## Background
A design research studio builds its own travelling exhibits. For the next one it needs a soft, hollow robot arm that hangs from a ceiling bracket and greets visitors: it raises its hand end, offers it, shakes and waves. Visitors will hold the arm, and should see how it keeps its shape. Gallery staff set it up and keep it running, far from a workshop.

## Goals
- Shoulder moves 45° to each side and 35° forward and back; elbow bends 60°; forearm twists 25° each way; wrist moves 20° each way in two directions.
- Each of these moves at 20°/s or faster.
- Carries 25 g at the hand end, such as a light glove.
- Reaches at least 440 mm from its first bend to the hand end.
- Light passes through the skin.
- The open hand end has fixings all round for a hand to be added later.
- Staff can exchange a failed actuator from outside, without opening the arm.

## Constraints
- Two arms a year. Materials, bought parts and outside work: at most €1,500 an arm.
- Hangs at most 650 mm below its bracket; at most 500 g without its adapter.
- Bracket: four M4 screws on a 20 mm square.
- Supply: 12 V adapter with a 5.5 × 2.1 mm plug, at most 17 W. Commands: 3.3 V serial cable with a three-pole M8 plug.
- Pushes with at most 25 N at the hand end.
- No hinge or hard joint may close on a finger in the lower half, which visitors hold.
- A stop control on the arm cuts all drives. Releasing it must not restart them.
- Indoor use, dusty halls; gestures of about 10 s, up to 30 an hour.

# The design

## What a hanging greeting asks of the shoulder
The mass budget is 420 g: 250 g for the body, 170 g for drives and hanger. About 60 g stays above the first bend, so some 385 g hangs below it with the payload, centred about 220 mm down. Swung out 50°, that asks 0.385 × 9.81 × 0.22 × sin 50° = 0.64 N·m at the first bend. A second bend 34 mm further on sees 0.54 N·m. Together that is 1.2 N·m, the hardest case. Every gram moved toward the hand makes it worse.

## A skin that is also the frame
Rigid links are the obvious layout. A plain aluminium tube 60 mm across, 1 mm thick and 570 mm long weighs about 290 g before it has one pivot, and its joints close on fingers. Opposed air chambers are soft, but six movements need twelve of them, with twelve hoses through a shoulder 50 mm wide, and valves and a pump.

I put the structure into the wall instead. Ten silicone strips are wrapped into short tubes, each bolted over the one before at a ring of eight nodes. Forty-eight short struts lie in the strips and spread them. They touch each other nowhere. Between the struts of one strip and the next there is only skin, and the arm bends in these nine laps. There is no pivot, and the inside stays hollow.

The skin is 1 mm silicone of 20 Shore A, cast on a polyamide stretch knit that keeps the holes from tearing. It lets light through. One moulded sleeve would save the bolting, but two arms a year can't pay for its mould within €1,500. Flat sheet, laser-cut, needs none.

The struts are 2 mm bamboo, with eight of steel tube. Each is wrapped in a thin cover and cured into a slot of its strip, except two that lie on the inner face.

## Six movements from nine laps
Shoulder swing, shoulder lift and elbow take two laps each, which halves the bend in each lap. Twist, wrist lift and wrist swing take one each. The ranges are ±50°, −50 to 40°, −40 to 70°, ±30°, −35 to 25° and ±30°. Two 0.4 mm polyethylene tendons pull each movement against each other. Both are tied 5 mm short, so the stretched laps keep them taut.

## Where the motors go
Motors beside their own laps would need no long tendons. But moving the three for twist and wrist about 0.25 m down adds 3 × 0.0127 × 9.81 × 0.25 × sin 50° over two laps, or 0.14 N·m, to the shoulder's 1.2. All six at the bracket would send ten tendon sleeves through the narrowest laps. So they sit on one flank of the upper arm, within 180 mm of the first lap.

The tendons run through PTFE-lined steel sleeves that pass each lap near its middle, so one movement hardly pulls at the next. Nylon lugs under the node nuts end the sleeves and lead the bare tendons on.

## One motor for every movement
A single type keeps purchase and spares cheap. It is a 12 V gearmotor, 10 × 12 mm, geared 380:1, rated 0.13 N·m at 62 rpm and 0.26 A. Its stall torque is about four times that. On a winding radius of 2.7 mm, stall would pull some 190 N and push a visitor with about 100 N at the wrist. A shunt therefore limits each motor to 0.19 A. That leaves 0.73 × (0.19 − 0.08) = 0.08 N·m, and a tendon pull of 30 N.

The shoulder swing decides where tendons run. Ring 1 is only 53 mm across. With inner lugs the two laps give about 47 mm of lever: 1.4 N·m before sleeve friction, about 1.0 after it, which is too little. With outer lugs the lever is about 72 mm, or 2.2 N·m before friction. I estimate 1.24 N·m left at the worst end of travel and 1.44 N·m at the end where the load is greatest. Its sleeves leave the skin through two 5 mm holes.

For the shoulder lift, suppose everything beyond its first lap stood out level, which its range doesn't allow. It would need about 1.0 N·m, against an estimated 1.03.

Speed follows from the same levers: 62 rpm is 372°/s, and 372 × 2.7 / 72 = 14°/s a lap, or 28°/s for the swing, the slowest movement.

## Motors that unplug through the skin
A motor bolted inside would mean opening the arm. Instead, a hollow threaded port passes through the skin and is clamped by a hand nut. Its foot inside is a cage that holds the spool, a 5 × 11 × 3 mm ball bearing and the ends of both sleeves. Sleeve thrust and tendon pull meet in this cage, so the skin carries neither. The motor sits in a cradle that slides over the port outside, with a key for its torque and one set screw. The bearing takes most of the tendon pull off the gearbox and, with a nose on the spool, keeps it centred while the motor is out.

Six plain ports are spare fixings and lead-throughs, two of them at the hand rim. They have no cage and take no drive.

## Processes for two arms a year
Ports, hand nuts, cradles and magnet caps are printed in resin, which forms their coarse threads and small seats. Lugs, lead clip and hanger ring are sintered nylon; tendons slide on the lugs. The spools are turned from aluminium, since their flanges are 0.8 mm thick and a journal is pressed into the bearing. The hanger plate is laser-cut aluminium. Studs, their caps, nuts, inserts, motors, encoders and panel parts are bought.

## Leads, board and stop
Each motor has one six-core lead: two cores for the motor, four for its encoder. The leads run outside, through a clip, and with slack over the shoulder laps into the hanger ring. The board there has three dual motor drivers. Six motors take 6 × 0.19 × 12 = 13.7 W and the logic 0.7 W.

The latching stop button cuts the motor supply and leaves the logic alive. After release the drivers are to sleep until the host starts them again.

## Building from the shoulder down
The hanger ring gets its inserts, then the first strip is wrapped round it and bolted. Each further strip follows while the end of the last is open, so winches and ports go in from inside and sleeves and tendons can be threaded. Motors plug in next. Board, panel parts and plate close the hanger, and the leads are plugged into the motors last.

To exchange a motor, staff support the arm, pull the lead plug, loosen the set screw and draw the unit off. The movement must then find its zero again.

## Check against the brief
- Hanging length: met, about 580 mm with the skin's edge.
- Reach: met, 487 mm.
- Mass: 420 g is a budget; to be weighed.
- Payload and ranges: to be tested. The torques suffice on paper, but the skin's own stiffness comes on top and isn't worked out; that must follow before release.
- Speed: 28°/s at mid-travel; to be tested at the ends.
- Push: 30 N × 18 mm / 34.5 mm = 16 N at the wrist swing, the worst; to be tested at the ends of travel.
- Power: met, 14.4 W.
- Bracket: the 20 mm square is met, but its holes are drawn plain at 4 mm, which leaves nothing to tap: they must be drilled 3.3 mm and tapped M4.
- Supply and serial connections: met, by a 5.5 × 2.1 mm jack and a three-pole M8 socket.
- Stop: the cut is met by the circuit's layout; to be tested on each arm. Staying off after release rests on the controller's software, which isn't shown yet and must be proved first.
- Motor exchange from outside: met.
- Light through the skin: met, except where the drives cover one flank. The struts show too: 46 lie in slots, under 0.4 mm of clear cover.
- Fixings for a hand: met, six studs and two ports.
- No closing joints in the lower half: met, as there is no hinge. Screw ends 6 mm proud could scratch the hands that hold it, so on the outside they stand at most about 1.5 mm over their nuts. Only at the hand rim do studs stand up to 7 mm proud, to take a hand; nine soft silicone caps cover those ends until then.
- Duty: motors run below rated current; tendon and skin life to be tested.
- Dust: to be tested. A skirt covers each gearbox and a cap each encoder magnet, but the spool bearings are open and must be shielded.
- Cost: not costed; everything must be priced against the €1,500 before release. Flat-cut strips, printing without tooling and one motor type serve it.

Weak spots remain. A 78 mm bamboo strut alone buckles at about π² × 10,000 × 0.785 / 78² = 13 N, so it relies on sharing the 30 N with its neighbours and on the skin's support. Neither is shown to suffice, so bamboo struts of 50 mm and more must become steel tube, which bears about 145 N at 78 mm. A strut tip bears on about 2 mm² of wall, where the knit must hold it. At 30 N that is 15 N/mm², so the slot ends must be reinforced or the knit's hold worked out. The swing's bare tendons lie outside at the shoulder, and the wrist's lie within a finger's reach of the open hand end. At 30 N such a thin cord can cut a finger, so the tendons must be covered in both places before release, and the covers' drag tested. This is missed so far. A cover has to follow a run that changes by about 36 × 0.44 = 16 mm each way in each shoulder lap, and by at least 18 × 0.52 = 9 mm at the wrist swing, without baring the cord or bunching up. At the end of some ranges the path of a tendon pair shortens by an estimated 5 mm, as much as the pair is tied short, so it may go slack there. This must be worked out for each range, and the pair tied shorter where needed. There is no brake: without power the arm rests on gear friction and may sink slowly. No pose has to be held without power and six brakes would add to the shoulder's load, but whether a raised arm may sink after a stop stays open: the buyer must be asked. The model still lacks the tendon covers, the steel tube for the long struts, the bearings' shields and the plate's M4 threads.

design.py (build123d, millimetres) builds the pieces and their assembly, and ends with product, the parts list, where each made piece names the folder of its shop programs. Part 1 of 2:

FILE: design.py
import functools
import itertools
import math
from collections import namedtuple

from build123d import *


# A soft, hollow tensegrity sleeve. Its whole structure is its skin: ten flat-cast strips, with struts in their walls that nowhere touch each other.

# ---- Skin: each strip is cut flat, wrapped until its ends lap, and bolted over the one before at a ring of eight nodes. Strip n runs from ring n - 1 to ring n.
WALL = 1  # silicone of 20 Shore A, cast flat on a knitted polyamide stretch mesh, which keeps the holes from tearing
COLUMNS, IN, OUT = 8, -1, 1
HANGER_AT, HANGER_LEAN, SHOULDER_R = (-112, 513, 31), 12, 25
HANGER = Plane(Pos(HANGER_AT) * Rot(0, 0, HANGER_LEAN) * Rot(-90, 0, 0))
NODES = [  # shoulder to hand, each ring clockwise from its upper left as seen from the hand
    [HANGER.from_local_coords(Vector(SHOULDER_R, 0).rotate(Axis.Z, 360 / COLUMNS * (c - 3))) for c in range(COLUMNS)],
    [(-124, 477, 52), (-98, 482, 58), (-81, 486, 43), (-79, 486, 35), (-81, 484, 19), (-104, 480, 5), (-121, 477, 11), (-131, 476, 40)],
    [(-125, 441, 60), (-96, 448, 69), (-69, 453, 56), (-67, 455, 36), (-79, 452, 6), (-96, 448, 5), (-119, 443, 9), (-134, 441, 34)],
    [(-107, 404, 84), (-58, 414, 72), (-52, 415, 57), (-49, 418, 36), (-59, 416, 8), (-103, 404, 5), (-114, 401, 5), (-138, 403, 41)],
    [(-80, 348, 81), (-43, 360, 89), (-25, 367, 61), (-25, 366, 34), (-35, 362, 8), (-60, 355, 4), (-91, 343, 17), (-90, 342, 56)],
    [(-34, 288, 82), (-3, 305, 81), (3, 305, 54), (3, 304, 31), (0, 301, 8), (-23, 292, 5), (-46, 283, 15), (-54, 281, 53)],
    [(-7, 229, 77), (23, 233, 72), (34, 228, 46), (36, 226, 19), (20, 226, 7), (6, 226, 7), (-20, 225, 15), (-15, 226, 49)],
    [(15, 158, 58), (39, 164, 56), (50, 162, 32), (50, 161, 8), (26, 161, 6), (5, 159, 5), (-7, 165, 18), (-8, 163, 49)],
    [(29.5, 102, 62.5), (49.5, 100, 52.5), (53.5, 96, 35), (48, 87, 12), (31, 92, 4), (16, 94, 4.5), (8, 97, 30.5), (15.5, 98, 49.5)],
    [(20.5, 48, 66), (41, 47.5, 59.5), (56.5, 46.5, 48), (57.5, 48.5, 17), (42, 38, 6), (20.5, 35, 7.5), (8, 46, 24.5), (6.5, 46, 49.5)],
    [(9.5, 13, 69), (32, 14.5, 76), (54.5, 11.5, 62.5), (55.5, 11.5, 36.5), (49, 5, 6.5), (21.5, 8, 8), (-7, 9, 14), (-8.5, 13, 41.5)],
]
RING_NODES = list(itertools.product(range(len(NODES)), range(COLUMNS)))
# Flat patterns. A row is a line across the strip: x and y on its far edge, x and y on its near edge. The first and the last are its ends; at each
# of the others the worn strip turns from one facet to the next, by an angle and over a width. Its slight stretch is left out
PATTERNS = {
    1: [(0, 43, -2, -1), (15, 43, 16, -2, 55, 25), (39, 44, 43, 1, 58.5, 20), (65, 45, 68, 4, 55.5, 23), (86, 48, 92, 4, 42, 16), (112, 52, 119, 8, 77.5, 33),
        (135, 57, 146, 14, 31.5, 10), (154, 61, 162, 18, 48, 15), (165, 64, 174, 21)],
    2: [(-8, 47, -8, -1), (-4, 50, 19, 17, 40, 5), (10, 59, 24, 20, 39.5, 4), (19, 67, 52, 38, 27.5, 13), (44, 87, 78, 58, 88.5, 39), (67, 114, 108, 94, 59, 28),
        (75, 134, 116, 112, 26, 8), (79, 152, 123, 145, 48.5, 9), (80, 170, 122, 162, 28, 7), (81, 194, 122, 176)],
    3: [(-8, 40, -17, -9), (9, 37, 2, -12, 28, 12), (46, 33, 33, -16, 80, 11), (83, 29, 101, -24, 34, 19), (112, 32, 125, -15, 66.5, 29), (143, 38, 142, -8, 36, 4),
        (156, 43, 187, 5, -29.5, 6), (167, 48, 197, 10, 95, 11), (207, 80, 239, 38, 52.5, 3), (215, 85, 258, 58)],
    4: [(-12, 70, -5, 3), (-6, 72, 1, 4, 56.5, 9), (27, 84, 30, 11, 11.5, 3), (38, 86, 43, 12, -0.5, 5), (70, 89, 56, 13, 58.5, 7), (80, 91, 66, 13, 16.5, 9),
        (100, 98, 98, 7, 46, 14), (150, 78, 108, 6, -9.5, 2), (157, 70, 135, 1, 43.5, 7), (164, 63, 146, -3, 42, 5), (192, 43, 157, -9, -46, 4),
        (199, 40, 171, -17, 94.5, 7), (223, 31, 188, -24, -29, 2), (228, 30, 202, -31, 52.5, 5), (271, 21, 252, -43, 79, 10), (288, 18, 263, -48)],
    5: [(-6, 78, -1, -6), (0, 78, 9, 0, 84.5, 6), (20, 74, 17, 3, -94.5, 7), (28, 79, 44, 9, 101.5, 7), (39, 87, 70, 16, 6, 2), (87, 101, 113, 27, 82.5, 8),
        (129, 124, 142, 41, 13.5, 12), (148, 132, 156, 45, 69, 9), (186, 132, 203, 49, 37, 3), (227, 134, 227, 49, 30.5, 3), (237, 133, 234, 50, 31, 7), (273, 124, 242, 51)],
    6: [(1, 80, 6, -3), (36, 75, 10, -8, 69, 6), (42, 73, 38, -32, 16, 2), (97, 46, 53, -38, 14, 4), (101, 43, 58, -39, 40, 3), (113, 36, 73, -41, 48, 22),
        (125, 28, 103, -46, -16, 2), (148, 16, 110, -49, 101, 10), (155, 13, 148, -72, -26, 2), (189, -9, 155, -77, 37.5, 5), (213, -32, 163, -84, 55, 6),
        (221, -41, 166, -89, 23.5, 2), (236, -59, 177, -109)],
    7: [(-6, 87, 0, -3), (-3, 85, 3, -2, -16, 2), (1, 83, 22, 4, 25.5, 2), (6, 81, 30, 6, 53, 4), (31, 82, 35, 7, -14.5, 2), (37, 83, 66, 7, 29.5, 7),
        (70, 84, 76, 8, 82.5, 10), (91, 90, 121, 19, 12, 4), (122, 99, 127, 21, 71, 5), (138, 103, 139, 28, 28.5, 2), (164, 104, 145, 31, -35.5, 3),
        (182, 106, 167, 33, 72, 5), (198, 107, 186, 24, 45, 7), (233, 97, 196, 20)],
    8: [(-8, 63, 5, -9), (-5, 63, 8, -9, 6.5, 2), (21, 64, 12, -9, 40.5, 3), (29, 63, 31, -14, 27.5, 2), (70, 56, 35, -15, 25, 2), (77, 55, 64, -32, 63.5, 6),
        (84, 54, 89, -26, 22.5, 3), (133, 45, 99, -27, 55, 4), (138, 45, 104, -28, 26.5, 2), (149, 44, 127, -34, 2.5, 2), (174, 32, 135, -37, 26.5, 2),
        (178, 28, 139, -39, 32, 3), (188, 16, 163, -50, 40.5, 3), (198, 3, 167, -52, 5, 2), (200, 0, 169, -53)],
    9: [(-1, 65, -1, 2), (8, 65, 24, 5, 61, 8), (20, 65, 50, 6, -11.5, 3), (42, 65, 56, 6, 70, 5), (62, 70, 61, 6, -16, 2), (66, 71, 71, 6, 38.5, 3), (78, 75, 75, 6, 9, 2),
        (84, 77, 97, 6, 66, 7), (96, 80, 103, 5, -14, 2), (100, 81, 121, 3, 28.5, 3), (111.8, 85, 126, 3, -13.5, 4), (121, 84, 137, 6, 48, 11), (129, 85, 153, 15, 27.5, 2),
        (135, 87, 158, 18, -14.5, 2), (153, 95, 164, 22, 55.5, 8), (162, 97, 172, 28, 26.5, 7), (185, 100, 185, 39)],
    10: [(-4, 45, 3, -5), (3, 50, 10, -2, 41, 10), (12, 57, 50, 12, 12.5, 5), (23, 64, 60, 20, 10, 2), (35, 69, 64, 24, 61, 6), (53, 74, 69, 28, 18, 3),
         (59, 77, 109, 53, -6, 4), (70, 84, 114, 58, 67, 6), (92, 109, 119, 64, 25.5, 6), (96, 114, 131, 83, 24, 3), (99, 122, 133, 87, -7, 2),
         (104, 130, 141, 105, 39.5, 14), (109, 141, 149, 124, 14, 7), (112, 149, 155, 139, 50.5, 7), (116, 176, 157, 145, -16.5, 2), (117, 180, 160, 158, 33.5, 3),
         (119, 187, 163, 167, 33, 8), (121, 194, 166, 177)],
}
STRIP_AT = {  # place and turn of each pattern's origin on the arm
    1: ((-99.5, 476.5, 6.5), (-179.5, 3.5, 167)), 2: ((-65.5, 446, 36), (-112, 70, 82)), 3: ((-52.5, 423, 46.5), (-43.5, 58.5, 58.5)),
    4: ((-25.5, 356.5, 11.5), (-138.5, 56.5, 126.5)), 5: ((-36.5, 287.5, 82), (7, -6, 3)), 6: ((14, 229, 72), (5, 9.5, 35.5)), 7: ((11.5, 155.5, 58.5), (13.5, 19, -9)),
    8: ((23, 101.5, 61.5), (1, -6, 9)), 9: ((37, 42, 61.5), (-0.5, 34.5, -12)), 10: ((49, 9.5, 70), (-17, 50.5, -17)),
}
ROLL_STEPS, NEAR_SKIN = 4, 7  # sections of a roll; a layer further from a point than this doesn't count there

# ---- Struts: each is wrapped in a thin cover of the same silicone and mesh, and laid in a slot of its flat strip, where fresh silicone cures it into the wall.
# They spread the skin; between the tips of one strip's struts and those of the next there is only skin, and there the arm bends.
ROD_D, TUBE_BORE, CUT_STEP = 2, 1.6, 2  # bamboo, or hard-drawn steel tube; lengths go in steps
COVER_T, COVER_GRIP, COVER_WRAP, COVER_END = 0.4, 0.04, 355, 0.6  # it is drawn tight; the fresh silicone shuts its seam and its ends, and the tips bear on the slot's ends
SLOT_W, SLOT_END, SLOT_STEPS = 2.4, 0.3, 16
TIP_BACK, TIP_LIFT, INNER_AT = 3.4, 0.4, 1.7  # node to tip; a tip gives way to the other layer of its lap; a strut on the inner face lies so deep
Strut = namedtuple("Strut", "strip far near kind far_back near_back inner", defaults=("Bamboo", TIP_BACK, TIP_BACK, False))
STRUTS = [Strut(*row) for row in (  # strip, column on its far and on its near ring
    (1, 0, 0, "Bamboo", 7.5), (1, 2, 2, "Bamboo", 7.5), (1, 4, 4, "Bamboo", 7.5), (1, 6, 6, "Bamboo", 7.5),
    (2, 1, 1, "Bamboo", TIP_BACK, 7), (2, 3, 2), (2, 5, 4), (2, 7, 0),
    (3, 1, 1), (3, 3, 3, "Bamboo", TIP_BACK, 7), (3, 5, 4), (3, 6, 6), (3, 7, 7, "Bamboo", TIP_BACK, 6),
    (4, 7, 7, "Bamboo", 7.5, 4, True), (4, 0, 7, "Bamboo", 7.5, 6, True), (4, 2, 1, "Bamboo", 5), (4, 3, 3), (4, 5, 5.5, "Bamboo", TIP_BACK, 5),
    (5, 0, 7, "Bamboo", TIP_BACK, 5), (5, 6, 6, "Bamboo", 6.5, 6.5), (5, 5, 4), (5, 2, 2),
    (6, 7, 7.8, "Bamboo", TIP_BACK, 8), (6, 1, 1, "Bamboo", TIP_BACK, 4.5), (6, 3, 3), (6, 5, 5),
    (7, 0, 7, "Bamboo", TIP_BACK, 6), (7, "peak", 0, "Steel", 4, 6), (7, "peak", 1, "Bamboo", 4.5, 6), (7, 2, 2), (7, 4, 4), (7, 6, 6),
    (8, 7, 7.75, "Bamboo", TIP_BACK, 5), (8, 1, 1.75, "Bamboo", TIP_BACK, 7), (8, 3, 3, "Blue", 9), (8, 3, 5, "Blue"), (8, 5.3, 6.55, "Bamboo", 6, 6),
    (9, 0, 7.3, "Steel", TIP_BACK, 5), (9, 5.8, 5.1, "Blue", 8.5), (9, 4, 5, "Steel", 5), (9, 4, 3, "Steel"), (9, 2, 3, "Blue", TIP_BACK, 4),
    (10, 0, 0), (10, 0, 1, "Steel", 4.5, 6), (10, 2, 1, "Steel", TIP_BACK, 6), (10, 2.45, 4, "Steel", 7), (10, 4, 4, "Blue"), (10, 4, 6, "Steel"),
)]
SHRINK_D, SHRINK_BORE = 2.3, 1.94  # heat-shrink tube keeps a tip from chafing its cover
SHRINKS = {  # strut: length of each tube, and how far its middle lies from the near tip (+) or from the far tip (-)
    (5, 6, 6): [(16, 10)], (9, 0, 7.3): [(8, 4)], (9, 4, 5): [(8, -4)], (9, 4, 3): [(16, -8), (8, 4)], (10, 4, 6): [(8, 4)]}

# ---- Nodes: ISO 4026 M2 studs with a nut on each side; nylon screws or hollow ports at some.
# Silicone keeps no preload, so the steel nuts and the motors' screws go on with low-strength threadlocker
STUD_D, STUD_HOLE, NUT_AF, NUT_H = 2, 2.2, 4, 1.6
SQUEEZE = 0.3  # of the silicone, at the edge of a nut or of a port's foot
STUD_LENGTHS, STUD_FLUSH = range(6, 18, 2), 0.3
SINGLES = {"flank": (5, (-53, 297, 9)), "flap": (6, (-7, 282, 81)), "peak": (7, (31, 184, 62)), "belly": (8, (-4, 153, 16)),  # studs between the rings: strip, place
           "right stay": (3, (-59, 439, 42)), "left stay": (3, (-136.5, 427, 31))}  # these two carry the shoulder swing's sleeves
PROUD = {  # how far a stud stands over its outer nut, and at least over its inner one; the others are all but flush, as visitors hold the lower half
    (3, 0): (2.5, 0), (3, 7): (5, 0), (4, 0): (3, 0), (4, 1): (2, 0), (4, 7): (4, 0),
    (10, 0): (4, 3.5), (10, 3): (2.5, 5), (10, 4): (0.5, 3), (10, 5): (1, 4.5), (10, 6): (1, 4.5), (10, 7): (5, 4.5)}  # these take a hand
STUD_WAYS = {  # the struts' thrust tilts these
    (4, 0): (-4, -3, 9), (4, 1): (3, 1, 9), (6, 1): (6, -3, 8), "peak": (7, -3, 6), (8, 0): (3, 0, 10), (8, 6): (-10, -1, -1),
    (9, 0): (-3, 2, 9), (9, 2): (9, 0, 3), (9, 7): (-10, 1, 3), (10, 0): (-1, 3, 10)}
NYLON_NODES = {(8, 0): 8, (8, 1): 6, (8, 7): 8, (8, 3): 5, (8, 4): 5, (8, 5): 5}  # node: length of its screw
END_CAP_D, END_CAP_T, END_CAP_L, END_CAP_BORE = 4, 1, 2.4, 1.94  # soft, on each stud end that stands out at the hand rim

# ---- Ports: hollow studs with a coarse thread
PORT_D, PORT_ROOT, PORT_PITCH, PORT_BORE = 7, 5.5, 1.75, 3.3
PORT_NECK_D, PORT_NECK, PORT_THREAD, PORT_TIP = 6.7, 0.5, 9, 3
WRIST_THREAD, SHORT_THREAD, SHORT_TIP = 6.5, 5, 0.5
PORT_HOLE, PORT_KEY, DRIVE_KEY = 6.4, 1.5, 2.5  # the silicone is stretched over the neck; a notch in the tip, deeper where it takes a motor's torque
PORT_PLAY, THREAD_LASH = 0.2, 33  # degrees that a hand nut turns on, once seated, until its flanks bear
FOOT_D, FOOT_T, FOOT_FALL = 11, 1.8, 0.35  # the foot's shoulder falls off by so much a millimetre, so that the skin can peak over it
HAND_NUT_D, HAND_NUT_H, LOBES, FLUTE_D, FLUTE_DEPTH = 12.5, 4, 6, 4, 0.6
THIN_NUT_D, THIN_NUT_H, THIN_FLUTE_DEPTH, NUT_BEARS = 10.5, 2.5, 0.4, 8.5  # each nut is run down until it squeezes the skin on this diameter
PORTS = {  # node: its port and its nut
    (10, 1): ("Port", None), (10, 2): ("Port", None), (9, 7): ("Wrist port", "Thin nut"), (8, 6): ("Wrist port", "Thin nut"),
    (5, 6): ("Short port", "Thin nut"), (4, 6): ("Short port", "Thin nut")}

# ---- Axes: the arm has no pivots. It bends in the skin of all nine laps; each lap is taken as a hinge through the middle of its ring
AXES = {  # name: its rings, the angle of its axis from the level (none: along the arm), and the range of each ring
    "shoulder swing": ((1, 2), 90, (-25, 25)),
    "shoulder lift": ((3, 4), 0, (-25, 20)),
    "elbow": ((5, 6), 0, (-20, 35)),
    "twist": ((7,), None, (-30, 30)),
    "wrist lift": ((8,), 0, (-35, 25)),
    "wrist swing": ((9,), 105, (-30, 30)),
}
# Each axis has one motor that plugs through the skin of the right flank and winds two tendons against each other
MOTORS = {  # strip, place, and the heading of its sleeves from the hand's way
    "shoulder swing": (3, (-59, 437, 21), 0), "shoulder lift": (4, (-42, 402, 23), 225), "elbow": (4, (-38, 395, 44), 290),
    "twist": (4, (-34, 383, 23), 25), "wrist lift": (5, (-18, 350, 24), 315), "wrist swing": (5, (-10, 331, 21), 25),
}
# A tendon runs in its sleeve to a lug at its first node, bare through a lug at the next, and is tied round the stud of the last, under its nut or head.
# Both are tied 5 short, and adjusted at their knots. That draws the struts' tips of one strip in between those of the next: the lap, stretched from tip
# to tip, carries their thrust, and is the spring that keeps the tendons taut
TENDONS = {
    "shoulder swing": (["right stay", (1, 3), (0, 3)], ["left stay", (1, 7), (0, 7)]),
    "shoulder lift": ([(2, 1), (3, 0), (4, 0)], [(2, 5), (3, 5), (4, 5)]),
    "elbow": ([(4, 0), (5, 0), (6, 0)], [(4, 5), (5, 5), (6, 4)]),
    "twist": ([(6, 7), (7, 1)], [(6, 2), (7, 7)]),
    "wrist lift": ([(7, 0), (8, 0)], [(7, 3), (8, 4)]),
    "wrist swing": ([(8, 2), (9, 2)], [(8, 7), (9, 6)]),
}
LUGS = {at: onward for pair in TENDONS.values() for nodes in pair for at, onward in zip(nodes, nodes[1:])}  # node: the next of its tendon
# The shoulder swing raises the whole hanging arm where it is narrowest: its lugs and knots lie outside, for the longer lever
OUTER_NODES = [at for nodes in TENDONS["shoulder swing"] for at in nodes]
RIGHT_EXIT, LEFT_EXIT, SLEEVE_EXIT_D = (-54, 428, 43), (-138, 412, 28), 5  # holes where its sleeves pass the skin aslant
SLEEVE_EXITS = {"right exit": (3, RIGHT_EXIT), "left exit": (3, LEFT_EXIT)}  # strip, place
SLEEVE_WAYS = {  # they lie loose in the hollow and pass each lap near its middle, so that one axis doesn't pull at the next
    "shoulder swing": ([(-60, 404, 23), (-64, 400, 34), (-65, 409, 44), RIGHT_EXIT], [(-84, 398, 28), (-102, 402, 28), (-113, 405, 28), LEFT_EXIT]),
    "shoulder lift": ([(-54, 415, 38), (-77, 448, 42), (-89, 454, 50), (-94, 453, 57)], [(-64, 426, 41), (-76, 450, 44), (-86, 463, 32), (-93, 461, 17)]),
    "elbow": ([(-49, 378, 66), (-83, 376, 56), (-90, 365, 64)], [(-57, 383, 71), (-76, 376, 60), (-75, 371, 25)]),
    "twist": ([(-31, 346, 13), (-28, 324, 10), (-38, 274, 34), (-28, 258, 39)], [(-36, 345, 16), (-36, 329, 12), (-2, 289, 28), (25, 244, 39)]),
    "wrist lift": ([(-12, 320, 39), (-1, 264, 41), (6, 222, 42), (12, 172, 49)], [(-14, 322, 43), (3, 267, 41), (14, 234, 35), (45, 181, 18)]),
    "wrist swing": ([(-27, 275, 41), (-20, 257, 43), (9, 215, 38), (29, 157, 31), (45, 113, 32)],
                    [(-15, 276, 33), (-15, 260, 38), (5, 214, 38), (22, 172, 43), (39, 129, 51)]),
}
TENDON_D, TENDON_HOLE = 0.4, 1  # braided polyethylene, 300 N
SLEEVE_D, SLEEVE_HOLE, SLEEVE_SEAT, SLEEVE_FRICTION = 2, 2.2, 5, 0.06  # close-wound steel with a PTFE liner; both ends are set in epoxy
LUG_W, LUG_NOSE, LUG_H, LUG_HEEL, LUG_FALL = 7.4, 8, 7.6, 3, 0.6  # the underside of a lug rises by so much a millimetre
LUG_FLOOR, LUG_EYE, LUG_STOP, LUG_STUD = 1.2, 5.3, 1.5, 1.2  # under its nut; height of its eye; wall that stops a sleeve; most that a stud stands over the nut
SPOOL_D, SPOOL_CORE, SPOOL_FLANGE, SPOOL_GROOVE = 9.6, 5, 0.8, 2
SPOOL_L = 3 * SPOOL_FLANGE + 2 * SPOOL_GROOVE
SPOOL_PLAY, SPOOL_GAP, SPOOL_FIT, KNOT_HOLE, KNOT_R = 0.3, 0.2, 0.06, 1, 3.6  # the gap round the flanges is less than a tendon
SPOOL_NOSE, SPOOL_MOUTH, SPOOL_SHOULDER, SPOOL_PRESS = 1.5, 4, 6, 0.006  # nose and journal keep it centred while the motor is out; the mouth leads the shaft in
CAGE_D, CAGE_T, CAGE_NOSE, CAGE_WINDOW = 14, 2.6, 11.5, 6
BEARING_BORE, BEARING_RACE, BEARING_D, BEARING_W = 5, 6.9, 11, 3  # 618/5, open: it shuts the cage, and takes the tendons' pull off the gearbox
BEARING_PLAY = 0.2  # for the epoxy round it
CRADLE_D, CRADLE_FLOOR, CRADLE_WALL, CRADLE_PLAY, CRADLE_CLEAR, NUT_SLOT = 15, 2.4, 0.8, 0.15, 0.6, 4.2
# N20 gearmotor, 12 V, high-power winding with carbon brushes, 380:1, with a long D-shaft: its face takes two M1.6 screws 9 apart round a boss of 4
MOTOR_W, MOTOR_H, GEARBOX_L, MOTOR_L = 12, 10, 9, 24
MOTOR_BOSS, MOTOR_BOSS_H, MOTOR_HOLES, MOTOR_SCREW, MOTOR_SCREW_L = 4, 0.7, 9, 1.6, 4
SHAFT_D, SHAFT_FLAT, SHAFT_L, SHAFT_PLAY = 3, 2.5, 25, 0.04
LAST_GEAR_D, LAST_GEAR_T, LAST_GEAR_AT = 6, 1.5, -2.5  # on the shaft, between the gearbox's plates
MOTOR_RATED, MOTOR_RPM = 0.13, 62  # N m at the shaft, at 0.26 A: about a quarter of its stall torque
MOTOR_PER_AMP, MOTOR_IDLE, SHUNT_VOLTS = 0.73, 0.08, 0.15  # N m an ampere; A without load; where a driver starts to chop
SHUNT_OHMS = 0.787  # E96: it limits a tendon's pull to 30 N, which a node in the mesh bears
ENCODER_T, ENCODER_OVER, MAGNET_D, MAGNET_H = 1.2, 6, 8, 3
CAP_WALL, CAP_PLAY = 0.8, 0.4  # over the spinning magnet
PLUG_W, PLUG_T, PLUG_L, PLUG_GRIP = 9, 3, 5, 0.04  # JST ZH, 6 ways
LEAD_D = 2.2
MOTORS_TURNED = ("shoulder swing", "shoulder lift", "elbow", "wrist lift")  # half a turn in its cradle, so that each plug is free and each motor comes off alone
LEAD_WAYS = {  # from each plug round the other motors
    "shoulder swing": [(-26, 453, 42), (-43, 444, 43)],
    "shoulder lift": [(-19, 435, 7), (-42, 437, 34)],
    "elbow": [(-10, 432, 48)],
    "twist": [(-2, 409, 3), (-15, 419, 4), (-50, 437, 35)],
    "wrist lift": [(0, 405, 31), (-33, 418, 35)],
    "wrist swing": [(2, 371, 5), (-18, 380, 30), (-34, 402, 34), (-51, 437, 33)],
}
CLIP_AT, CLIP_TURN, LEAD_BOW = (2, 3), 0, (-35, 505, 28)  # the node that carries the motor leads, and their slack over the shoulder's laps
CLIP_BORE, CLIP_WALL, CLIP_W, CLIP_T, CLIP_SIDE, CLIP_HIGH, CLIP_SLIT = 8, 1.6, 5, 2, 9, 7, 1.6

# ---- Hanger: a ring in the first strip. The board lies in it with its sockets toward the plate, which goes on last and carries no wire
COLLAR_D, COLLAR_L, HANGER_D, HANGER_BORE, HANGER_L, HANGER_WALL = 49, 5, 51, 45, 34, 1.8
COLLAR_STEP, PANEL_LEAD_IN = 6.5, 0.5  # the first strip's edge lies short of the step
PLATE_T, PLATE_BOLTS, PLATE_BOLT, PLATE_SCREW, PLATE_SCREW_R = 3, 20, 4, 3, 20.5  # four M4 on a square of 20 take the ceiling bracket
PLATE_HOLE, COUNTERSINK_D, PLATE_SCREW_L = 3.4, 6.8, 8
VENT_D, VENT_R = 11, 15  # one in the middle of the plate and four round it; the bracket lies over them
BOSS_D, BOSS_L, BOSS_FLOOR, INSERT_D, INSERT_L = 8.5, 7.5, 1.5, 4, 4
BOARD_D, BOARD_T, BOARD_NOTCH, BOARD_HOLE, BOARD_SCREW, BOARD_SCREW_R = 43, 1.6, 9.5, 2.7, 2.5, 18
BOARD_AT, LEDGE_D, LEDGE_L, BOARD_INSERT_D, BOARD_SCREW_L = 8, 6.5, 5, 3.5, 5
PANEL_AT, PANEL_W, PANEL_T = 26, 13, 3.5  # flats for the panel parts
STOP_BUTTON = ((5, -15, -7), (7, -7, 0), (10, 0, 2), (6, 2, 4), (12, 4, 7))  # steps: diameter, from, to
JACK, JACK_BORE, JACK_DEPTH = ((6.5, -13, -8), (8, -8, 0), (10, 0, 2)), 5.7, 9  # for a 5.5 x 2.1 DC plug
LINK, LINK_BORE, LINK_DEPTH = ((5, -11, -8), (8, -8, 0), (10, 0, 2)), 6, 6  # M8 round socket, 3 poles, for a 3.3 V serial cable
PANELS = {"Stop button": (0, 7), "Link socket": (90, 8), "Supply jack": (180, 8)}  # angle round the ring, thread
MOTOR_SOCKETS = [(5.5 * side, y) for side, y in ((-1, -3), (-1, 3), (1, -3), (1, 3), (-1, 9), (1, 9))]  # JST SH, 6 ways; in pairs beside their drivers
STOP_SOCKET, LINK_SOCKET, SUPPLY_SOCKET = (13.6, -6.8), (-13.6, -6.3), (-4, -10)  # JST SH, 2 and 3 ways; JST XH, 2 ways
SOCKET_H, SUPPLY_SOCKET_H = 4.3, 7
LEAD_LOOPS = [[(-2, 3, 28)], [(2, 3, 27)], [(9, 3, 24)], [(9, 5, 21)], [(1, 8, 24)], [(9, 10, 20)]]  # over the board
PANEL_LEADS = {  # tail of the part, cores, diameter, loop, socket and its height
    "Stop button": (STOP_BUTTON[0][1], 2, 1.4, [(-3, -7, 29), (3, -17, 28)], STOP_SOCKET, SOCKET_H),
    "Link socket": (LINK[0][1], 3, 1.6, [(-3, 7, 25)], LINK_SOCKET, SOCKET_H),
    "Supply jack": (JACK[0][1], 2, 2.2, [(-5, -4, 25)], SUPPLY_SOCKET, SUPPLY_SOCKET_H),
}
WINDOW_W, WINDOW_L, WINDOW_AT, WINDOW_TURN = 11, 8, 21, 34
LEAD_IN = 0.3
UP, DOWN = (Align.CENTER, Align.CENTER, Align.MIN), (Align.CENTER, Align.CENTER, Align.MAX)


# ======== The skin

Ruling = namedtuple("Ruling", "near far normal ahead flat_near flat_far")  # a straight line across a strip: as it is worn, and in its flat pattern
Spot = namedtuple("Spot", "point normal height flat panel")  # the middle of a layer, under a point that lies height over it


def node(ring, column):
    """A node, or a place between two of them."""
    a, b = (Vector(NODES[ring][(math.floor(column) + k) % COLUMNS]) for k in (0, 1))
    return a + (b - a) * (column % 1)


@functools.cache
def centre(ring):
    return sum((node(ring, c) for c in range(COLUMNS)), Vector()) / COLUMNS


def facing(plane, point):
    """The plane, turned in itself until x looks at the point."""
    way = point - plane.origin
    return Plane(plane.origin, x_dir=way - plane.z_dir * way.dot(plane.z_dir), z_dir=plane.z_dir)


def in_plane(plane, place):
    return Plane(plane.location * (place.location if isinstance(place, Plane) else place))


def strip_place(strip):
    return Pos(STRIP_AT[strip][0]) * Rot(*STRIP_AT[strip][1])


@functools.cache
def rulings(strip):
    """The flat pattern, wrapped: both its ends, and lines at even steps through each roll."""
    rows, place, lines = PATTERNS[strip], strip_place(strip), []
    corners = [(Vector(*row[2:4]), Vector(*row[:2])) for row in rows]

    def lay(place, flat):
        plane = Plane(place)
        near, far = map(plane.from_local_coords, flat)
        lines.append(Ruling(near, far, plane.z_dir, (far - near).cross(plane.z_dir).normalized(), *flat))

    lay(place, corners[0])
    for before, (near, far), after, (*_, angle, width) in zip(corners, corners[1:], corners[2:], rows[1:]):
        roll, radius = Plane(near, x_dir=(far - near).cross(Vector(0, 0, 1))), width / math.radians(angle)
        reach = [[(other - corner) * (width / 2 / abs((other - corner).dot(roll.x_dir))) for other in others] for corner, *others in zip((near, far), before, after)]
        for share in (step / ROLL_STEPS for step in range(ROLL_STEPS + 1)):
            turned = place * roll.location * Pos(-width / 2, 0, -radius) * Rot(0, angle * share, 0) * Pos(width * (0.5 - share), 0, radius) * roll.location.inverse()
            lay(turned, [corner + back * (1 - share) ** 2 + on * share**2 for corner, (back, on) in zip((near, far), reach)])
        place = turned
    lay(place, corners[-1])
    return lines


def layers(strip, point, beyond=0):
    """The layers of a strip that lie near a point, from the inside outward. beyond counts them on so far past their edges."""
    lines, spots = rulings(strip), []
    past = [(point - line.near).dot(line.ahead) for line in lines]
    for k, (a, b) in enumerate(zip(lines, lines[1:])):
        if past[k] >= 0 > past[k + 1]:
            share = past[k] / (past[k] - past[k + 1])
            line = Ruling(*(p + (q - p) * share for p, q in zip(a, b)))
            normal, across, flat_across = (way.normalized() for way in (line.normal, line.far - line.near, line.flat_far - line.flat_near))
            bulge = (b.normal - a.normal).dot(line.ahead) * past[k] * (1 - share) / 2  # of a roll, between two of its lines
            height, run, aside = ((point - line.near - normal * bulge).dot(way) for way in (normal, across, across.cross(normal)))
            if abs(height) < NEAR_SKIN and -beyond < run < (line.far - line.near).length + beyond:
                flat = line.flat_near + flat_across * run + flat_across.cross(Vector(0, 0, 1)) * aside
                spots.append(Spot(point - normal * height, normal, height, flat, k / (len(lines) - 1)))
    return sorted(spots, key=lambda spot: -spot.height)


def same_layer(strip, point, spot):
    return min(layers(strip, point, NEAR_SKIN), key=lambda other: abs(other.panel - spot.panel))


def strips_at(at):
    """The strips that a stud, a port or a sleeve passes through."""
    return [strip for strip in (at[0], at[0] + 1) if strip in PATTERNS] if at in RING_NODES else [(SINGLES | MOTORS | SLEEVE_EXITS)[at][0]]


@functools.cache
def stud_axis(at):
    """In the middle of the wall; z points out of the arm, x toward the hand."""
    point = node(*at) if at in RING_NODES else Vector((SINGLES | MOTORS | SLEEVE_EXITS)[at][1])
    way = sum((spot.normal for strip in strips_at(at) for spot in layers(strip, point)), Vector())
    plane = Plane(point, z_dir=point - HANGER.origin if at[0] == 0 else STUD_WAYS.get(at, way))
    return facing(plane, point + centre(strips_at(at)[-1]) - centre(strips_at(at)[0] - 1))


@functools.cache
def seat(at, side, inner=STUD_HOLE / 2, outer=NUT_AF / 2, fall=0):
    """Where a ring between two radii comes to rest on the layers, outside or inside; z points away from them. Its face may fall off by so much a millimetre."""
    axis, heights = stud_axis(at), []
    way = axis.z_dir * side
    for turn, radius in itertools.product(range(0, 360, 30), (inner, outer)):
        point = axis.from_local_coords(Vector(radius, 0).rotate(Axis.Z, turn))
        spots = [same_layer(strip, point, spot) for strip in strips_at(at) for spot in layers(strip, axis.origin)]
        heights += [(side * WALL / 2 - spot.height) / spot.normal.dot(way) - fall * (radius - inner) for spot in spots]
    return Plane(axis.origin, x_dir=axis.x_dir, z_dir=way).offset(max(heights) - SQUEEZE)


def strip_holes(strip):
    """Where each stud, port or sleeve passes through a layer, and the size of its hole."""
    holes = []
    for at in [at for at in (*RING_NODES, *SINGLES, *MOTORS, *SLEEVE_EXITS) if strip in strips_at(at)]:
        axis = stud_axis(at)
        for spot in layers(strip, axis.origin):
            pierced = axis.offset(-spot.height / spot.normal.dot(axis.z_dir)).origin
            holes.append((same_layer(strip, pierced, spot), PORT_HOLE if at in PORTS or at in MOTORS else SLEEVE_EXIT_D if at in SLEEVE_EXITS else STUD_HOLE))
    return holes


@functools.cache
def strut_line(strut):
    """The middle of a strut, with z toward its near tip and x out of the wall; its length; and the spot of the wall there."""
    strip = strut.strip
    nodes = stud_axis(strut.far).origin if strut.far in SINGLES else node(strip - 1, strut.far), node(strip, strut.near)
    a, b = min(itertools.product(*(layers(strip, point, NEAR_SKIN) for point in nodes)), key=lambda pair: abs(pair[0].panel - pair[1].panel))
    way = (b.point - a.point).normalized()
    tips = same_layer(strip, a.point + way * strut.far_back, a), same_layer(strip, b.point - way * strut.near_back, b)
    lifts = (-INNER_AT, -INNER_AT) if strut.inner else (TIP_LIFT, -TIP_LIFT if strip + 1 in PATTERNS else 0)
    start, end = (tip.point + tip.normal * lift for tip, lift in zip(tips, lifts))
    line = Plane((start + end) / 2, z_dir=end - start)
    spot = same_layer(strip, line.origin, a)
    return facing(line, line.origin + spot.normal), CUT_STEP * math.floor((end - start).length / CUT_STEP), spot


def slot_edge(strut, share, side):
    """The middle of the wall at the left (-1) or right (1) edge of a strut's slot, at a share of its length from the far end."""
    line, length, spot = strut_line(strut)
    return same_layer(strut.strip, line.from_local_coords((0, side * SLOT_W / 2, (share - 0.5) * (length + 2 * SLOT_END))), spot)


def slotted(strip):
    return [strut for strut in STRUTS if strut.strip == strip and not strut.inner]


def slot_section(strut, share, home):
    """Both edges of a slot are square to the wall, since it is cut flat."""
    line, length, _ = strut_line(strut)
    plane = line.offset((share - 0.5) * (length + 2 * SLOT_END))
    left, right = (slot_edge(strut, share, side) for side in (-1, 1))
    corners = [spot.point + spot.normal * side * WALL * 1.2 for spot, side in ((left, IN), (right, IN), (right, OUT), (left, OUT))]
    return Face(Wire.make_polygon([home.to_local_coords(corner.project_to_plane(plane)) for corner in corners]))


def wall_section(line, home):
    return Face(Wire.make_polygon([home.to_local_coords(end + line.normal * side * WALL / 2) for end, side in ((line.near, IN), (line.far, IN), (line.far, OUT), (line.near, OUT))]))


def half_strip(strip, second):
    """Panels and rolls, with their holes and slots. The halves are cut apart, since their ends lie on each other."""
    home, lines, period = Plane(strip_place(strip)), rulings(strip), ROLL_STEPS + 1
    parting = len(lines) // (2 * period) * period
    runs = [run for k in (range(parting, len(lines), period) if second else range(0, parting, period)) for run in (lines[k:k + 2], lines[k + 1:k + period + 1]) if len(run) > 1]
    with BuildPart() as half:
        for run in runs:
            if len(run) > 2:
                loft([wall_section(line, home) for line in run], clean=False)
                continue
            panel = Plane(run[0].near, z_dir=run[0].normal)
            with BuildSketch(home.location.inverse() * panel.location):
                Polygon(*[tuple(panel.to_local_coords(corner))[:2] for corner in (run[0].near, run[1].near, run[1].far, run[0].far)], align=None)
            extrude(amount=WALL / 2, both=True)
        for spot, d in strip_holes(strip):
            if abs(spot.panel - second) < 0.75:
                with Locations(home.location.inverse() * Plane(spot.point, z_dir=spot.normal).location):
                    Cylinder(d / 2, NEAR_SKIN, mode=Mode.SUBTRACT)
        for strut in slotted(strip):
            if abs(strut_line(strut)[2].panel - second) < 0.75:
                loft([slot_section(strut, step / SLOT_STEPS, home) for step in range(SLOT_STEPS + 1)], mode=Mode.SUBTRACT)
    return half.part


@functools.cache
def make_strip(strip):
    """One strip as it is worn; its first panel lies as in the flat pattern."""
    halves = [half_strip(strip, second) for second in (0, 1)]
    with BuildPart() as band:
        add(halves)
    return band.part


# ======== Pieces of the body

@functools.cache
def make_strut(length, bore=0):
    with BuildPart() as strut:
        with BuildSketch():
            Circle(ROD_D / 2)
        extrude(amount=length / 2, both=True)
        if bore:
            Hole(bore / 2)
    return strut.part


@functools.cache
def make_cover(length):
    """A ribbon, wrapped round a strut of this length."""
    with BuildPart() as cover:
        with BuildSketch(Plane.YZ):
            with Locations((ROD_D / 2 - COVER_GRIP, 0)):
                Rectangle(COVER_T, length + 2 * COVER_END, align=(Align.MIN, Align.CENTER))
        revolve(axis=Axis.Z, revolution_arc=COVER_WRAP)
    return cover.part


def helix_turns(radii, widths, start, turns):
    """Turns of the ports' right-hand thread: a trapezium between two radii, with its width at each."""
    with BuildSketch(Plane.XZ) as section:
        Polygon((radii[0], -widths[0] / 2), (radii[1], -widths[1] / 2), (radii[1], widths[1] / 2), (radii[0], widths[0] / 2), align=None)
    turn = Solid.sweep(section.sketch_local.face().moved(Plane.XZ.location), Wire([Edge.make_helix(PORT_PITCH, PORT_PITCH, radii[0])]), is_frenet=True)
    return [Pos(0, 0, start + k * PORT_PITCH) * turn for k in range(turns)]


@functools.cache
def port_stud(thread, tip, notch):
    """A port above its foot: neck, thread, and a plain tip, which may have a key notch."""
    shoulder = PORT_NECK + thread
    with BuildPart() as stud:
        with BuildSketch(Plane.XZ):
            Polygon((0, 0), (PORT_NECK_D / 2, 0), (PORT_NECK_D / 2, PORT_NECK), (PORT_D / 2, PORT_NECK + LEAD_IN), (PORT_D / 2, shoulder - 2 * LEAD_IN),
                    (PORT_ROOT / 2, shoulder), (PORT_ROOT / 2, shoulder + tip), (0, shoulder + tip), align=None)
        revolve(axis=Axis.Z)
        for groove in helix_turns((PORT_ROOT / 2 + 0.05, PORT_D / 2 + 0.05), (0.25 * PORT_PITCH, 0.85 * PORT_PITCH), PORT_NECK - PORT_PITCH / 2, math.ceil(thread / PORT_PITCH) + 1):
            add(groove, mode=Mode.SUBTRACT)
        if notch:
            with Locations((0, 0, shoulder + tip - notch)):
                Box(PORT_KEY, PORT_D, notch, align=(Align.CENTER, Align.MIN, Align.MIN), mode=Mode.SUBTRACT)
    return stud.part


@functools.cache
def make_port(thread=PORT_THREAD, tip=PORT_TIP, notch=PORT_KEY):
    stud = port_stud(thread, tip, notch)
    with BuildPart() as port:
        with BuildSketch(Plane.XZ):
            Polygon((0, 0), (0, -FOOT_T), (FOOT_D / 2, -FOOT_T), (FOOT_D / 2, -FOOT_FALL * (FOOT_D - PORT_D) / 2), (PORT_D / 2, 0), align=None)
        revolve(axis=Axis.Z)
        add(stud)
        with Locations((0, 0, PORT_NECK + thread + tip)):
            CounterSinkHole(PORT_BORE / 2, PORT_BORE / 2 + LEAD_IN, counter_sink_angle=90)
    return port.part


@functools.cache
def make_hand_nut(d=HAND_NUT_D, height=HAND_NUT_H, flute=FLUTE_DEPTH):
    with BuildPart() as nut:
        with BuildSketch() as outline:
            Circle(d / 2)
            with PolarLocations((d + FLUTE_D) / 2 - flute, LOBES):
                Circle(FLUTE_D / 2, mode=Mode.SUBTRACT)
            fillet(outline.vertices(), 1)
        extrude(amount=height)
        with Locations(Plane.XY.offset(height), Plane.YX):
            CounterSinkHole(PORT_ROOT / 2 + PORT_PLAY, PORT_D / 2, height, 90)
        for groove in helix_turns((PORT_ROOT / 2 + PORT_PLAY / 2, PORT_D / 2 + PORT_PLAY), (0.87 * PORT_PITCH, 0.27 * PORT_PITCH), -PORT_PITCH, math.ceil(height / PORT_PITCH) + 1):
            add(groove, mode=Mode.SUBTRACT)
    return nut.part


# ======== Pieces of the drives

SPOOL_TOP = -CAGE_T - SPOOL_PLAY
GROOVES = [SPOOL_TOP - SPOOL_FLANGE - SPOOL_GROOVE / 2 - k * (SPOOL_FLANGE + SPOOL_GROOVE) for k in (0, 1)]
WINDING_R = (SPOOL_CORE + TENDON_D) / 2
FAIRLEADS = [(CAGE_NOSE, WINDING_R, GROOVES[0]), (CAGE_NOSE, -WINDING_R, GROOVES[1])]
DRIVE_TIP = PORT_NECK + PORT_THREAD + PORT_TIP
MOTOR_FACE = DRIVE_TIP + CRADLE_FLOOR
CRADLE_MOUTH = WALL + HAND_NUT_H + CRADLE_CLEAR
SET_SCREW_AT, SET_SCREW_L, SET_SCREW_SPOT, SET_NUT_AT = DRIVE_TIP - 1.8, 5, 0.4, 4.6
CAGE_ROOM = SPOOL_L + 2 * SPOOL_PLAY


@functools.cache
def make_lug():
    """Sits under a node's nut, and trails in the way of its pull. Its eye stops a sleeve, or leads a bare tendon."""
    with BuildPart() as lug:
        with BuildSketch(Plane.XZ):
            Polygon((0, 0), (NUT_AF / 2, 0), (LUG_NOSE, LUG_FALL * (LUG_NOSE - NUT_AF / 2)), (LUG_NOSE, LUG_H), (0, LUG_H), align=None)
        revolve(axis=Axis.Z)
        with BuildSketch():
            Circle(LUG_W / 2)
            Polygon((0, -LUG_W / 2), (2 * LUG_NOSE, -TENDON_HOLE), (2 * LUG_NOSE, TENDON_HOLE), (0, LUG_W / 2), align=None)
        extrude(amount=LUG_H, mode=Mode.INTERSECT)
        with BuildSketch(Plane.XZ):  # the back falls away under the sleeve
            Polygon((-LUG_W, LUG_HEEL), (-NUT_AF / 2, LUG_HEEL), (NUT_AF / 2, LUG_H), (-LUG_W, LUG_H), align=None)
        extrude(amount=LUG_W, both=True, mode=Mode.SUBTRACT)
        with BuildSketch(Plane.XY.offset(LUG_FLOOR)):  # keeps the nut from turning
            RegularPolygon(NUT_SLOT / 2, 6, major_radius=False)
        extrude(amount=LUG_H, mode=Mode.SUBTRACT)
        Hole(STUD_HOLE / 2)
        with Locations(Plane((0, 0, LUG_EYE), z_dir=(-1, 0, 0))):
            Cylinder(SLEEVE_HOLE / 2, LUG_NOSE - LUG_STOP, align=DOWN, mode=Mode.SUBTRACT)
        with Locations(Plane((LUG_NOSE, 0, LUG_EYE), z_dir=(1, 0, 0))):
            CounterSinkHole(TENDON_HOLE / 2, TENDON_HOLE / 2 + LEAD_IN, LUG_NOSE, 90)
    return lug.part


@functools.cache
def make_drive_port():
    """A port whose foot is a cage for the spool, with the seats of the bearing and of both sleeves. The sleeves' thrust meets the tendons' pull here, so the skin carries neither."""
    roof, floor, stud = -CAGE_T, -CAGE_T - CAGE_ROOM, port_stud(PORT_THREAD, PORT_TIP, DRIVE_KEY)
    with BuildPart() as port:
        with BuildSketch():
            Circle(CAGE_D / 2)
        extrude(amount=floor - BEARING_W)
        fillet(port.edges().group_by(Axis.Z)[-1], 2 * LEAD_IN)
        with BuildSketch(Plane.XY.offset(roof)):
            Rectangle(CAGE_NOSE, SPOOL_D, align=(Align.MIN, Align.CENTER))
        extrude(amount=-CAGE_ROOM)
        with BuildSketch(Plane.XY.offset(roof)):  # the spool's room, and a window for threading it
            Circle(SPOOL_D / 2 + SPOOL_GAP)
            Rectangle(CAGE_D, CAGE_WINDOW, align=(Align.MAX, Align.CENTER))
        extrude(amount=-CAGE_ROOM, mode=Mode.SUBTRACT)
        with Locations(Plane((0, 0, floor - BEARING_W), z_dir=(0, 0, -1))):
            CounterSinkHole((BEARING_D + BEARING_PLAY) / 2, BEARING_D / 2 + LEAD_IN, BEARING_W, 90)
        with Locations((0, 0, roof)):
            Cylinder((BEARING_BORE + SPOOL_PLAY) / 2, SPOOL_NOSE, align=UP, mode=Mode.SUBTRACT)
        add(stud)
        Hole(PORT_BORE / 2)
        with Locations(*[Plane(at, z_dir=(1, 0, 0)) for at in FAIRLEADS]):
            CounterBoreHole(TENDON_HOLE / 2, SLEEVE_HOLE / 2, SLEEVE_SEAT, CAGE_NOSE)
        with Locations(Plane((0, -PORT_ROOT / 2, SET_SCREW_AT), z_dir=(0, -1, 0))):  # spot for the set screw's tip
            Hole(STUD_HOLE / 2, SET_SCREW_SPOT)
    return port.part


def d_section(play):
    """The gearmotor's D-shaft, with its flat toward +x."""
    with BuildSketch() as section:
        Circle((SHAFT_D + play) / 2)
        with Locations((SHAFT_FLAT - (SHAFT_D - play) / 2, 0)):
            Rectangle(SHAFT_D, 2 * SHAFT_D, align=(Align.MIN, Align.CENTER), mode=Mode.SUBTRACT)
    return section.sketch


@functools.cache
def make_spool():
    """Two grooves, wound in opposite senses; each tendon is knotted through the middle flange."""
    bore = d_section(SPOOL_FIT)
    with BuildPart() as spool:
        with BuildSketch(Plane.XZ):
            Rectangle(SPOOL_D / 2, SPOOL_L, align=Align.MIN)
            with Locations(*[(SPOOL_CORE / 2, SPOOL_FLANGE + k * (SPOOL_FLANGE + SPOOL_GROOVE)) for k in (0, 1)]):
                Rectangle(SPOOL_D, SPOOL_GROOVE, align=Align.MIN, mode=Mode.SUBTRACT)
            Rectangle(BEARING_BORE / 2, SPOOL_NOSE, align=(Align.MIN, Align.MAX))
            with Locations((0, SPOOL_L)):
                Rectangle(SPOOL_SHOULDER / 2, SPOOL_PLAY, align=Align.MIN)
                Rectangle((BEARING_BORE + SPOOL_PRESS) / 2, SPOOL_PLAY + BEARING_W, align=Align.MIN)
        revolve(axis=Axis.Z)
        chamfer(spool.edges().group_by(Axis.Z)[-1], LEAD_IN)
        with Locations(((SHAFT_FLAT - SHAFT_D) / 2, 0, -SPOOL_NOSE)):
            Cone(SPOOL_MOUTH / 2, 0, SPOOL_MOUTH / 2, align=UP, mode=Mode.SUBTRACT)
        extrude(bore, amount=2 * SPOOL_L, both=True, mode=Mode.SUBTRACT)
        with PolarLocations(KNOT_R, 2):
            Hole(KNOT_HOLE / 2)
    return spool.part

@functools.cache
def make_cradle():
    """A keyed socket for the port, in the port's coordinates, and a skirt that keeps dust from the gears."""
    with BuildPart() as cradle:
        with BuildSketch(Plane.XY.offset(CRADLE_MOUTH)):
            Circle(CRADLE_D / 2)
        extrude(amount=MOTOR_FACE - CRADLE_MOUTH)
        chamfer(cradle.edges().group_by(Axis.Z)[0], LEAD_IN)
        with BuildSketch(Plane.XY.offset(DRIVE_TIP)):
            RectangleRounded(MOTOR_W + 2 * (CRADLE_WALL + CRADLE_PLAY), MOTOR_H + 2 * (CRADLE_WALL + CRADLE_PLAY), CRADLE_WALL)
        extrude(amount=CRADLE_FLOOR + GEARBOX_L)
        with BuildSketch(Plane.XY.offset(MOTOR_FACE)):
            Rectangle(MOTOR_W + 2 * CRADLE_PLAY, MOTOR_H + 2 * CRADLE_PLAY)
        extrude(amount=GEARBOX_L, mode=Mode.SUBTRACT)
        chamfer(cradle.faces().sort_by(Axis.Z)[-1].inner_wires()[0].edges(), LEAD_IN)
        with Locations(Plane((0, 0, CRADLE_MOUTH), z_dir=(0, 0, -1))):
            CounterSinkHole(PORT_D / 2 + PORT_PLAY / 2, PORT_D / 2 + 2 * LEAD_IN, DRIVE_TIP - PORT_TIP - CRADLE_MOUTH, 90)
            Hole(PORT_ROOT / 2 + PORT_PLAY / 2, DRIVE_TIP - CRADLE_MOUTH)
            Hole(PORT_BORE / 2)
            with GridLocations(MOTOR_HOLES, 0, 2, 1):
                CounterBoreHole(MOTOR_SCREW / 2 + 0.1, MOTOR_SCREW + 0.1, DRIVE_TIP - CRADLE_MOUTH)
        with Locations((0, 0, MOTOR_FACE)):
            Hole(MOTOR_BOSS / 2 + PORT_PLAY / 2, MOTOR_BOSS_H + LEAD_IN)
        with Locations((0, (PORT_BORE + PORT_PLAY) / 2, DRIVE_TIP)):  # key
            Box(PORT_KEY - PORT_PLAY, PORT_KEY, DRIVE_KEY - PORT_PLAY, align=(Align.CENTER, Align.MIN, Align.MAX))
        with Locations(Plane((0, 0, SET_SCREW_AT), z_dir=(0, -1, 0))):
            Cylinder(STUD_HOLE / 2, CRADLE_D, align=UP, mode=Mode.SUBTRACT)
        with BuildSketch(Plane((0, -SET_NUT_AT + PORT_PLAY, SET_SCREW_AT), x_dir=(1, 0, 0), z_dir=(0, -1, 0))):  # slot for the set screw's nut
            RegularPolygon(NUT_SLOT / 2, 6, major_radius=False, rotation=30)
            Rectangle(NUT_SLOT, CRADLE_D, align=(Align.CENTER, Align.MAX))
        extrude(amount=NUT_H + PORT_PLAY, mode=Mode.SUBTRACT)
    return cradle.part


@functools.cache
def make_magnet_cap():
    with BuildPart() as cap:
        Cylinder(MAGNET_D / 2 + CAP_PLAY + CAP_WALL, MAGNET_H + CAP_PLAY + CAP_WALL, align=DOWN)
        chamfer(cap.edges().group_by(Axis.Z)[0], LEAD_IN)
        Cylinder(MAGNET_D / 2 + CAP_PLAY, MAGNET_H + CAP_PLAY, align=DOWN, mode=Mode.SUBTRACT)
    return cap.part


@functools.cache
def make_clip():
    """A loop beside a node for the motor leads, which are pushed in through its slit."""
    with BuildPart() as clip:
        with BuildSketch():
            Circle(CLIP_W / 2)
        extrude(amount=CLIP_T)
        with BuildSketch(Plane.YZ):
            root = CLIP_W / 2 + LEAD_IN
            Polygon((0, 0), (root + CLIP_T, 0), (CLIP_SIDE, CLIP_HIGH - CLIP_BORE / 2), (CLIP_SIDE - CLIP_BORE / 2, CLIP_HIGH), (root, CLIP_T), (0, CLIP_T), align=None)
            with Locations((CLIP_SIDE, CLIP_HIGH)):
                Circle(CLIP_BORE / 2 + CLIP_WALL)
                Circle(CLIP_BORE / 2, mode=Mode.SUBTRACT)
                Rectangle(CLIP_SLIT, CLIP_BORE, align=(Align.CENTER, Align.MIN), mode=Mode.SUBTRACT)
                with Locations((0, CLIP_BORE / 2 + CLIP_WALL + LEAD_IN)):
                    Circle(LEAD_D / 2 + LEAD_IN, mode=Mode.SUBTRACT)
        extrude(amount=CLIP_W / 2, both=True)
        Hole(STUD_HOLE / 2)
    return clip.part


# ======== Hanger: z runs away from the hand, x toward the right flank, y down

PLATE_SCREWS = [(PLATE_SCREW_R * math.cos(math.radians(a)), PLATE_SCREW_R * math.sin(math.radians(a))) for a in (45, 135, 225, 315)]
BOARD_SCREWS = [(BOARD_SCREW_R * math.cos(math.radians(a)), BOARD_SCREW_R * math.sin(math.radians(a))) for a in (0, 90, 180, 270)]
VENTS = [(0, 0), (VENT_R, 0), (0, VENT_R), (-VENT_R, 0), (0, -VENT_R)]


def panel_face(turn):
    return Plane(Rot(0, 0, turn) * Plane((HANGER_D / 2, 0, PANEL_AT), x_dir=(0, 1, 0), z_dir=(1, 0, 0)).location)


@functools.cache
def make_hanger_ring():
    with BuildPart() as ring:
        with BuildSketch(Plane.XZ):
            Polygon((HANGER_BORE / 2, -COLLAR_L), (COLLAR_D / 2 - 2 * LEAD_IN, -COLLAR_L), (COLLAR_D / 2, 2 * LEAD_IN - COLLAR_L), (COLLAR_D / 2, COLLAR_STEP),
                    (HANGER_D / 2, COLLAR_STEP), (HANGER_D / 2, HANGER_L), (HANGER_D / 2 - HANGER_WALL, HANGER_L), (HANGER_D / 2 - HANGER_WALL, BOARD_AT + 2 * BOARD_T),
                    (HANGER_BORE / 2, BOARD_AT + BOARD_T), align=None)
        revolve(axis=Axis.Z)
        with BuildSketch(Plane.XY.offset(HANGER_L)):
            with Locations(*PLATE_SCREWS):
                Circle(BOSS_D / 2)
        extrude(amount=-BOSS_L)
        with Locations(*[(x, y, HANGER_L) for x, y in PLATE_SCREWS]):
            Hole(INSERT_D / 2, BOSS_L - BOSS_FLOOR)
        with BuildSketch(Plane.XY.offset(BOARD_AT)):  # ledges for the board
            with PolarLocations(HANGER_BORE / 2, len(BOARD_SCREWS)):
                SlotCenterToCenter(HANGER_BORE - 2 * BOARD_SCREW_R, LEDGE_D)
            Circle(COLLAR_D / 2 - LEAD_IN, mode=Mode.INTERSECT)
        extrude(amount=-LEDGE_L)
        with Locations(*[(x, y, BOARD_AT) for x, y in BOARD_SCREWS]):
            Hole(BOARD_INSERT_D / 2, LEDGE_L)
        for turn, thread in PANELS.values():
            panel = panel_face(turn)
            with BuildSketch(panel):
                RectangleRounded(PANEL_W, PANEL_W, 2)
            extrude(amount=-PANEL_T)
            with Locations(panel):
                CounterSinkHole((thread + PORT_PLAY) / 2, (thread + PORT_PLAY) / 2 + PANEL_LEAD_IN, 2 * PANEL_T, 90)
        with BuildSketch(Plane((0, 0, WINDOW_AT), x_dir=(0, 0, 1), z_dir=Vector(1, 0, 0).rotate(Axis.Z, WINDOW_TURN))):
            RectangleRounded(WINDOW_L, WINDOW_W, 3)
        extrude(amount=HANGER_D, mode=Mode.SUBTRACT)
        with PolarLocations(HANGER_BORE / 2, COLUMNS):  # a flat for each inner nut
            with Locations(Rot(0, -90, 0)):
                Hole(STUD_HOLE / 2, PANEL_T)
                Cylinder(NUT_AF * 0.75, NUT_H, align=(Align.CENTER, Align.CENTER, Align.MIN), mode=Mode.SUBTRACT)
    return ring.part


@functools.cache
def make_hanger_plate():
    with BuildPart() as plate:
        with BuildSketch():
            Circle(HANGER_D / 2)
            with Locations(*VENTS):
                Circle(VENT_D / 2, mode=Mode.SUBTRACT)
        extrude(amount=PLATE_T)
        with GridLocations(PLATE_BOLTS, PLATE_BOLTS, 2, 2):
            Hole(PLATE_BOLT / 2)
        with Locations(*[(x, y, PLATE_T) for x, y in PLATE_SCREWS]):
            CounterSinkHole(PLATE_HOLE / 2, COUNTERSINK_D / 2, counter_sink_angle=90)
    return plate.part


@functools.cache
def make_board():
    """Microcontroller and three dual H-bridges; the sockets face the plate."""
    with BuildPart() as board:
        with BuildSketch():
            Circle(BOARD_D / 2)
            with Locations(*PLATE_SCREWS):
                Circle(BOARD_NOTCH / 2, mode=Mode.SUBTRACT)
            with Locations(*BOARD_SCREWS):
                Circle(BOARD_HOLE / 2, mode=Mode.SUBTRACT)
        extrude(amount=BOARD_T)
    return board.part


# ======== Bought parts

@functools.cache
def make_stud(length):
    with BuildPart() as stud:
        Cylinder(STUD_D / 2, length, align=DOWN)
        chamfer(stud.edges().filter_by(GeomType.CIRCLE), 0.2)
        with BuildSketch():
            RegularPolygon(0.45, 6, major_radius=False)
        extrude(amount=-1.5, mode=Mode.SUBTRACT)
    return stud.part


@functools.cache
def make_end_cap():
    """Drawn over the end of a stud, which lies at its origin."""
    with BuildPart() as cap:
        with Locations((0, 0, END_CAP_T)):
            Cylinder(END_CAP_D / 2, END_CAP_T + END_CAP_L, align=DOWN)
        fillet(cap.edges().group_by(Axis.Z)[-1], 0.8)
        Cylinder(END_CAP_BORE / 2, END_CAP_L, align=DOWN, mode=Mode.SUBTRACT)
    return cap.part


@functools.cache
def make_nut(d=STUD_D, across_flats=NUT_AF, height=NUT_H):
    with BuildPart() as nut:
        with BuildSketch():
            RegularPolygon(across_flats / 2, 6, major_radius=False)
        extrude(amount=height)
        with BuildSketch(Plane.XZ):
            edge = 0.1 * across_flats
            Polygon((d / 2, 0), (across_flats / 2, 0), (across_flats / 2 + edge, edge * 0.6), (across_flats / 2 + edge, height - edge * 0.6),
                    (across_flats / 2, height), (d / 2, height), align=None)
        revolve(axis=Axis.Z, mode=Mode.INTERSECT)
    return nut.part


@functools.cache
def make_screw(d, length, head_d, head_h, countersunk=False):
    with BuildPart() as screw:
        Cylinder(d / 2, length, align=DOWN)
        if countersunk:
            Cone(d / 2, head_d / 2, head_h, align=DOWN)
        else:
            Cylinder(head_d / 2, head_h, align=UP)
            fillet(screw.edges().group_by(Axis.Z)[-1], head_h / 5)
        with BuildSketch(Plane.XY.offset(0 if countersunk else head_h)):
            RegularPolygon(0.35 * d, 6, major_radius=False)
        extrude(amount=-head_h / 2, mode=Mode.SUBTRACT)
    return screw.part


@functools.cache
def make_bush(d, bore, length):
    with BuildPart() as bush:
        Cylinder(d / 2, length, align=DOWN)
        Hole(bore / 2)
    return bush.part


@functools.cache
def make_washer(d, bore, thickness):
    with BuildPart() as washer:
        Cylinder(d / 2, thickness, align=UP)
        Hole(bore / 2)
    return washer.part


@functools.cache
def make_gearmotor():
    with BuildPart() as motor:
        Box(MOTOR_W, MOTOR_H, GEARBOX_L, align=DOWN)
        with BuildSketch():
            Circle(MOTOR_W / 2)
            Rectangle(MOTOR_W, MOTOR_H, mode=Mode.INTERSECT)
        extrude(amount=-MOTOR_L)
        Cylinder(MOTOR_BOSS / 2, MOTOR_BOSS_H, align=UP)
        Cylinder((SHAFT_D + SHAFT_PLAY) / 2, GEARBOX_L, mode=Mode.SUBTRACT)
        with Locations((0, 0, LAST_GEAR_AT)):
            Cylinder(LAST_GEAR_D / 2 + PORT_PLAY, LAST_GEAR_T + 2 * SHAFT_PLAY, mode=Mode.SUBTRACT)
        with GridLocations(MOTOR_HOLES, 0, 2, 1):
            Hole(MOTOR_SCREW / 2, 3)
    return motor.part


@functools.cache
def make_motor_shaft():
    section = d_section(0)
    with BuildPart() as shaft:
        extrude(section, amount=SHAFT_L)
        chamfer(shaft.edges().group_by(Axis.Z)[-1], LEAD_IN)
        Cylinder(SHAFT_D / 2, GEARBOX_L - LEAD_IN)
        with Locations((0, 0, LAST_GEAR_AT)):
            Cylinder(LAST_GEAR_D / 2, LAST_GEAR_T)
    return shaft.part


PLUG_AT = Plane((0, MOTOR_H / 2 + ENCODER_OVER - PLUG_L + 1, -MOTOR_L - ENCODER_T - PLUG_T / 2 - 0.75), x_dir=(1, 0, 0), z_dir=(0, 1, 0))


@functools.cache
def make_encoder():
    """Two Hall sensors under a magnet, and the socket for the lead, in the motor's coordinates."""
    with BuildPart() as encoder:
        with Locations((0, ENCODER_OVER / 2, -MOTOR_L)):
            Box(MOTOR_W, MOTOR_H + ENCODER_OVER, ENCODER_T, align=DOWN)
        with Locations((0, 0, -MOTOR_L - ENCODER_T)):
            Cylinder(MAGNET_D / 2, MAGNET_H, align=DOWN)
        with Locations(PLUG_AT.offset(-1)):
            Box(PLUG_W + 1.5, PLUG_T + 1.5, PLUG_L, align=UP)
        with Locations(PLUG_AT):
            Box(PLUG_W - PLUG_GRIP, PLUG_T - PLUG_GRIP, PLUG_L, align=UP, mode=Mode.SUBTRACT)
    return encoder.part


@functools.cache
def make_plug():
    with BuildPart() as plug:
        Box(PLUG_W, PLUG_T, PLUG_L, align=UP)
        chamfer(plug.edges().filter_by(Axis.Z).group_by(Axis.Y)[-1], 2 * LEAD_IN)
    return plug.part


@functools.cache
def make_panel_part(steps, bore=0, depth=0):
    """A round panel part from its (diameter, from, to) steps."""
    with BuildPart() as part:
        for d, low, high in steps:
            with Locations((0, 0, low)):
                Cylinder(d / 2, high - low, align=UP)
        if bore:
            with Locations((0, 0, steps[-1][2])):
                Hole(bore / 2, depth)
    return part.part
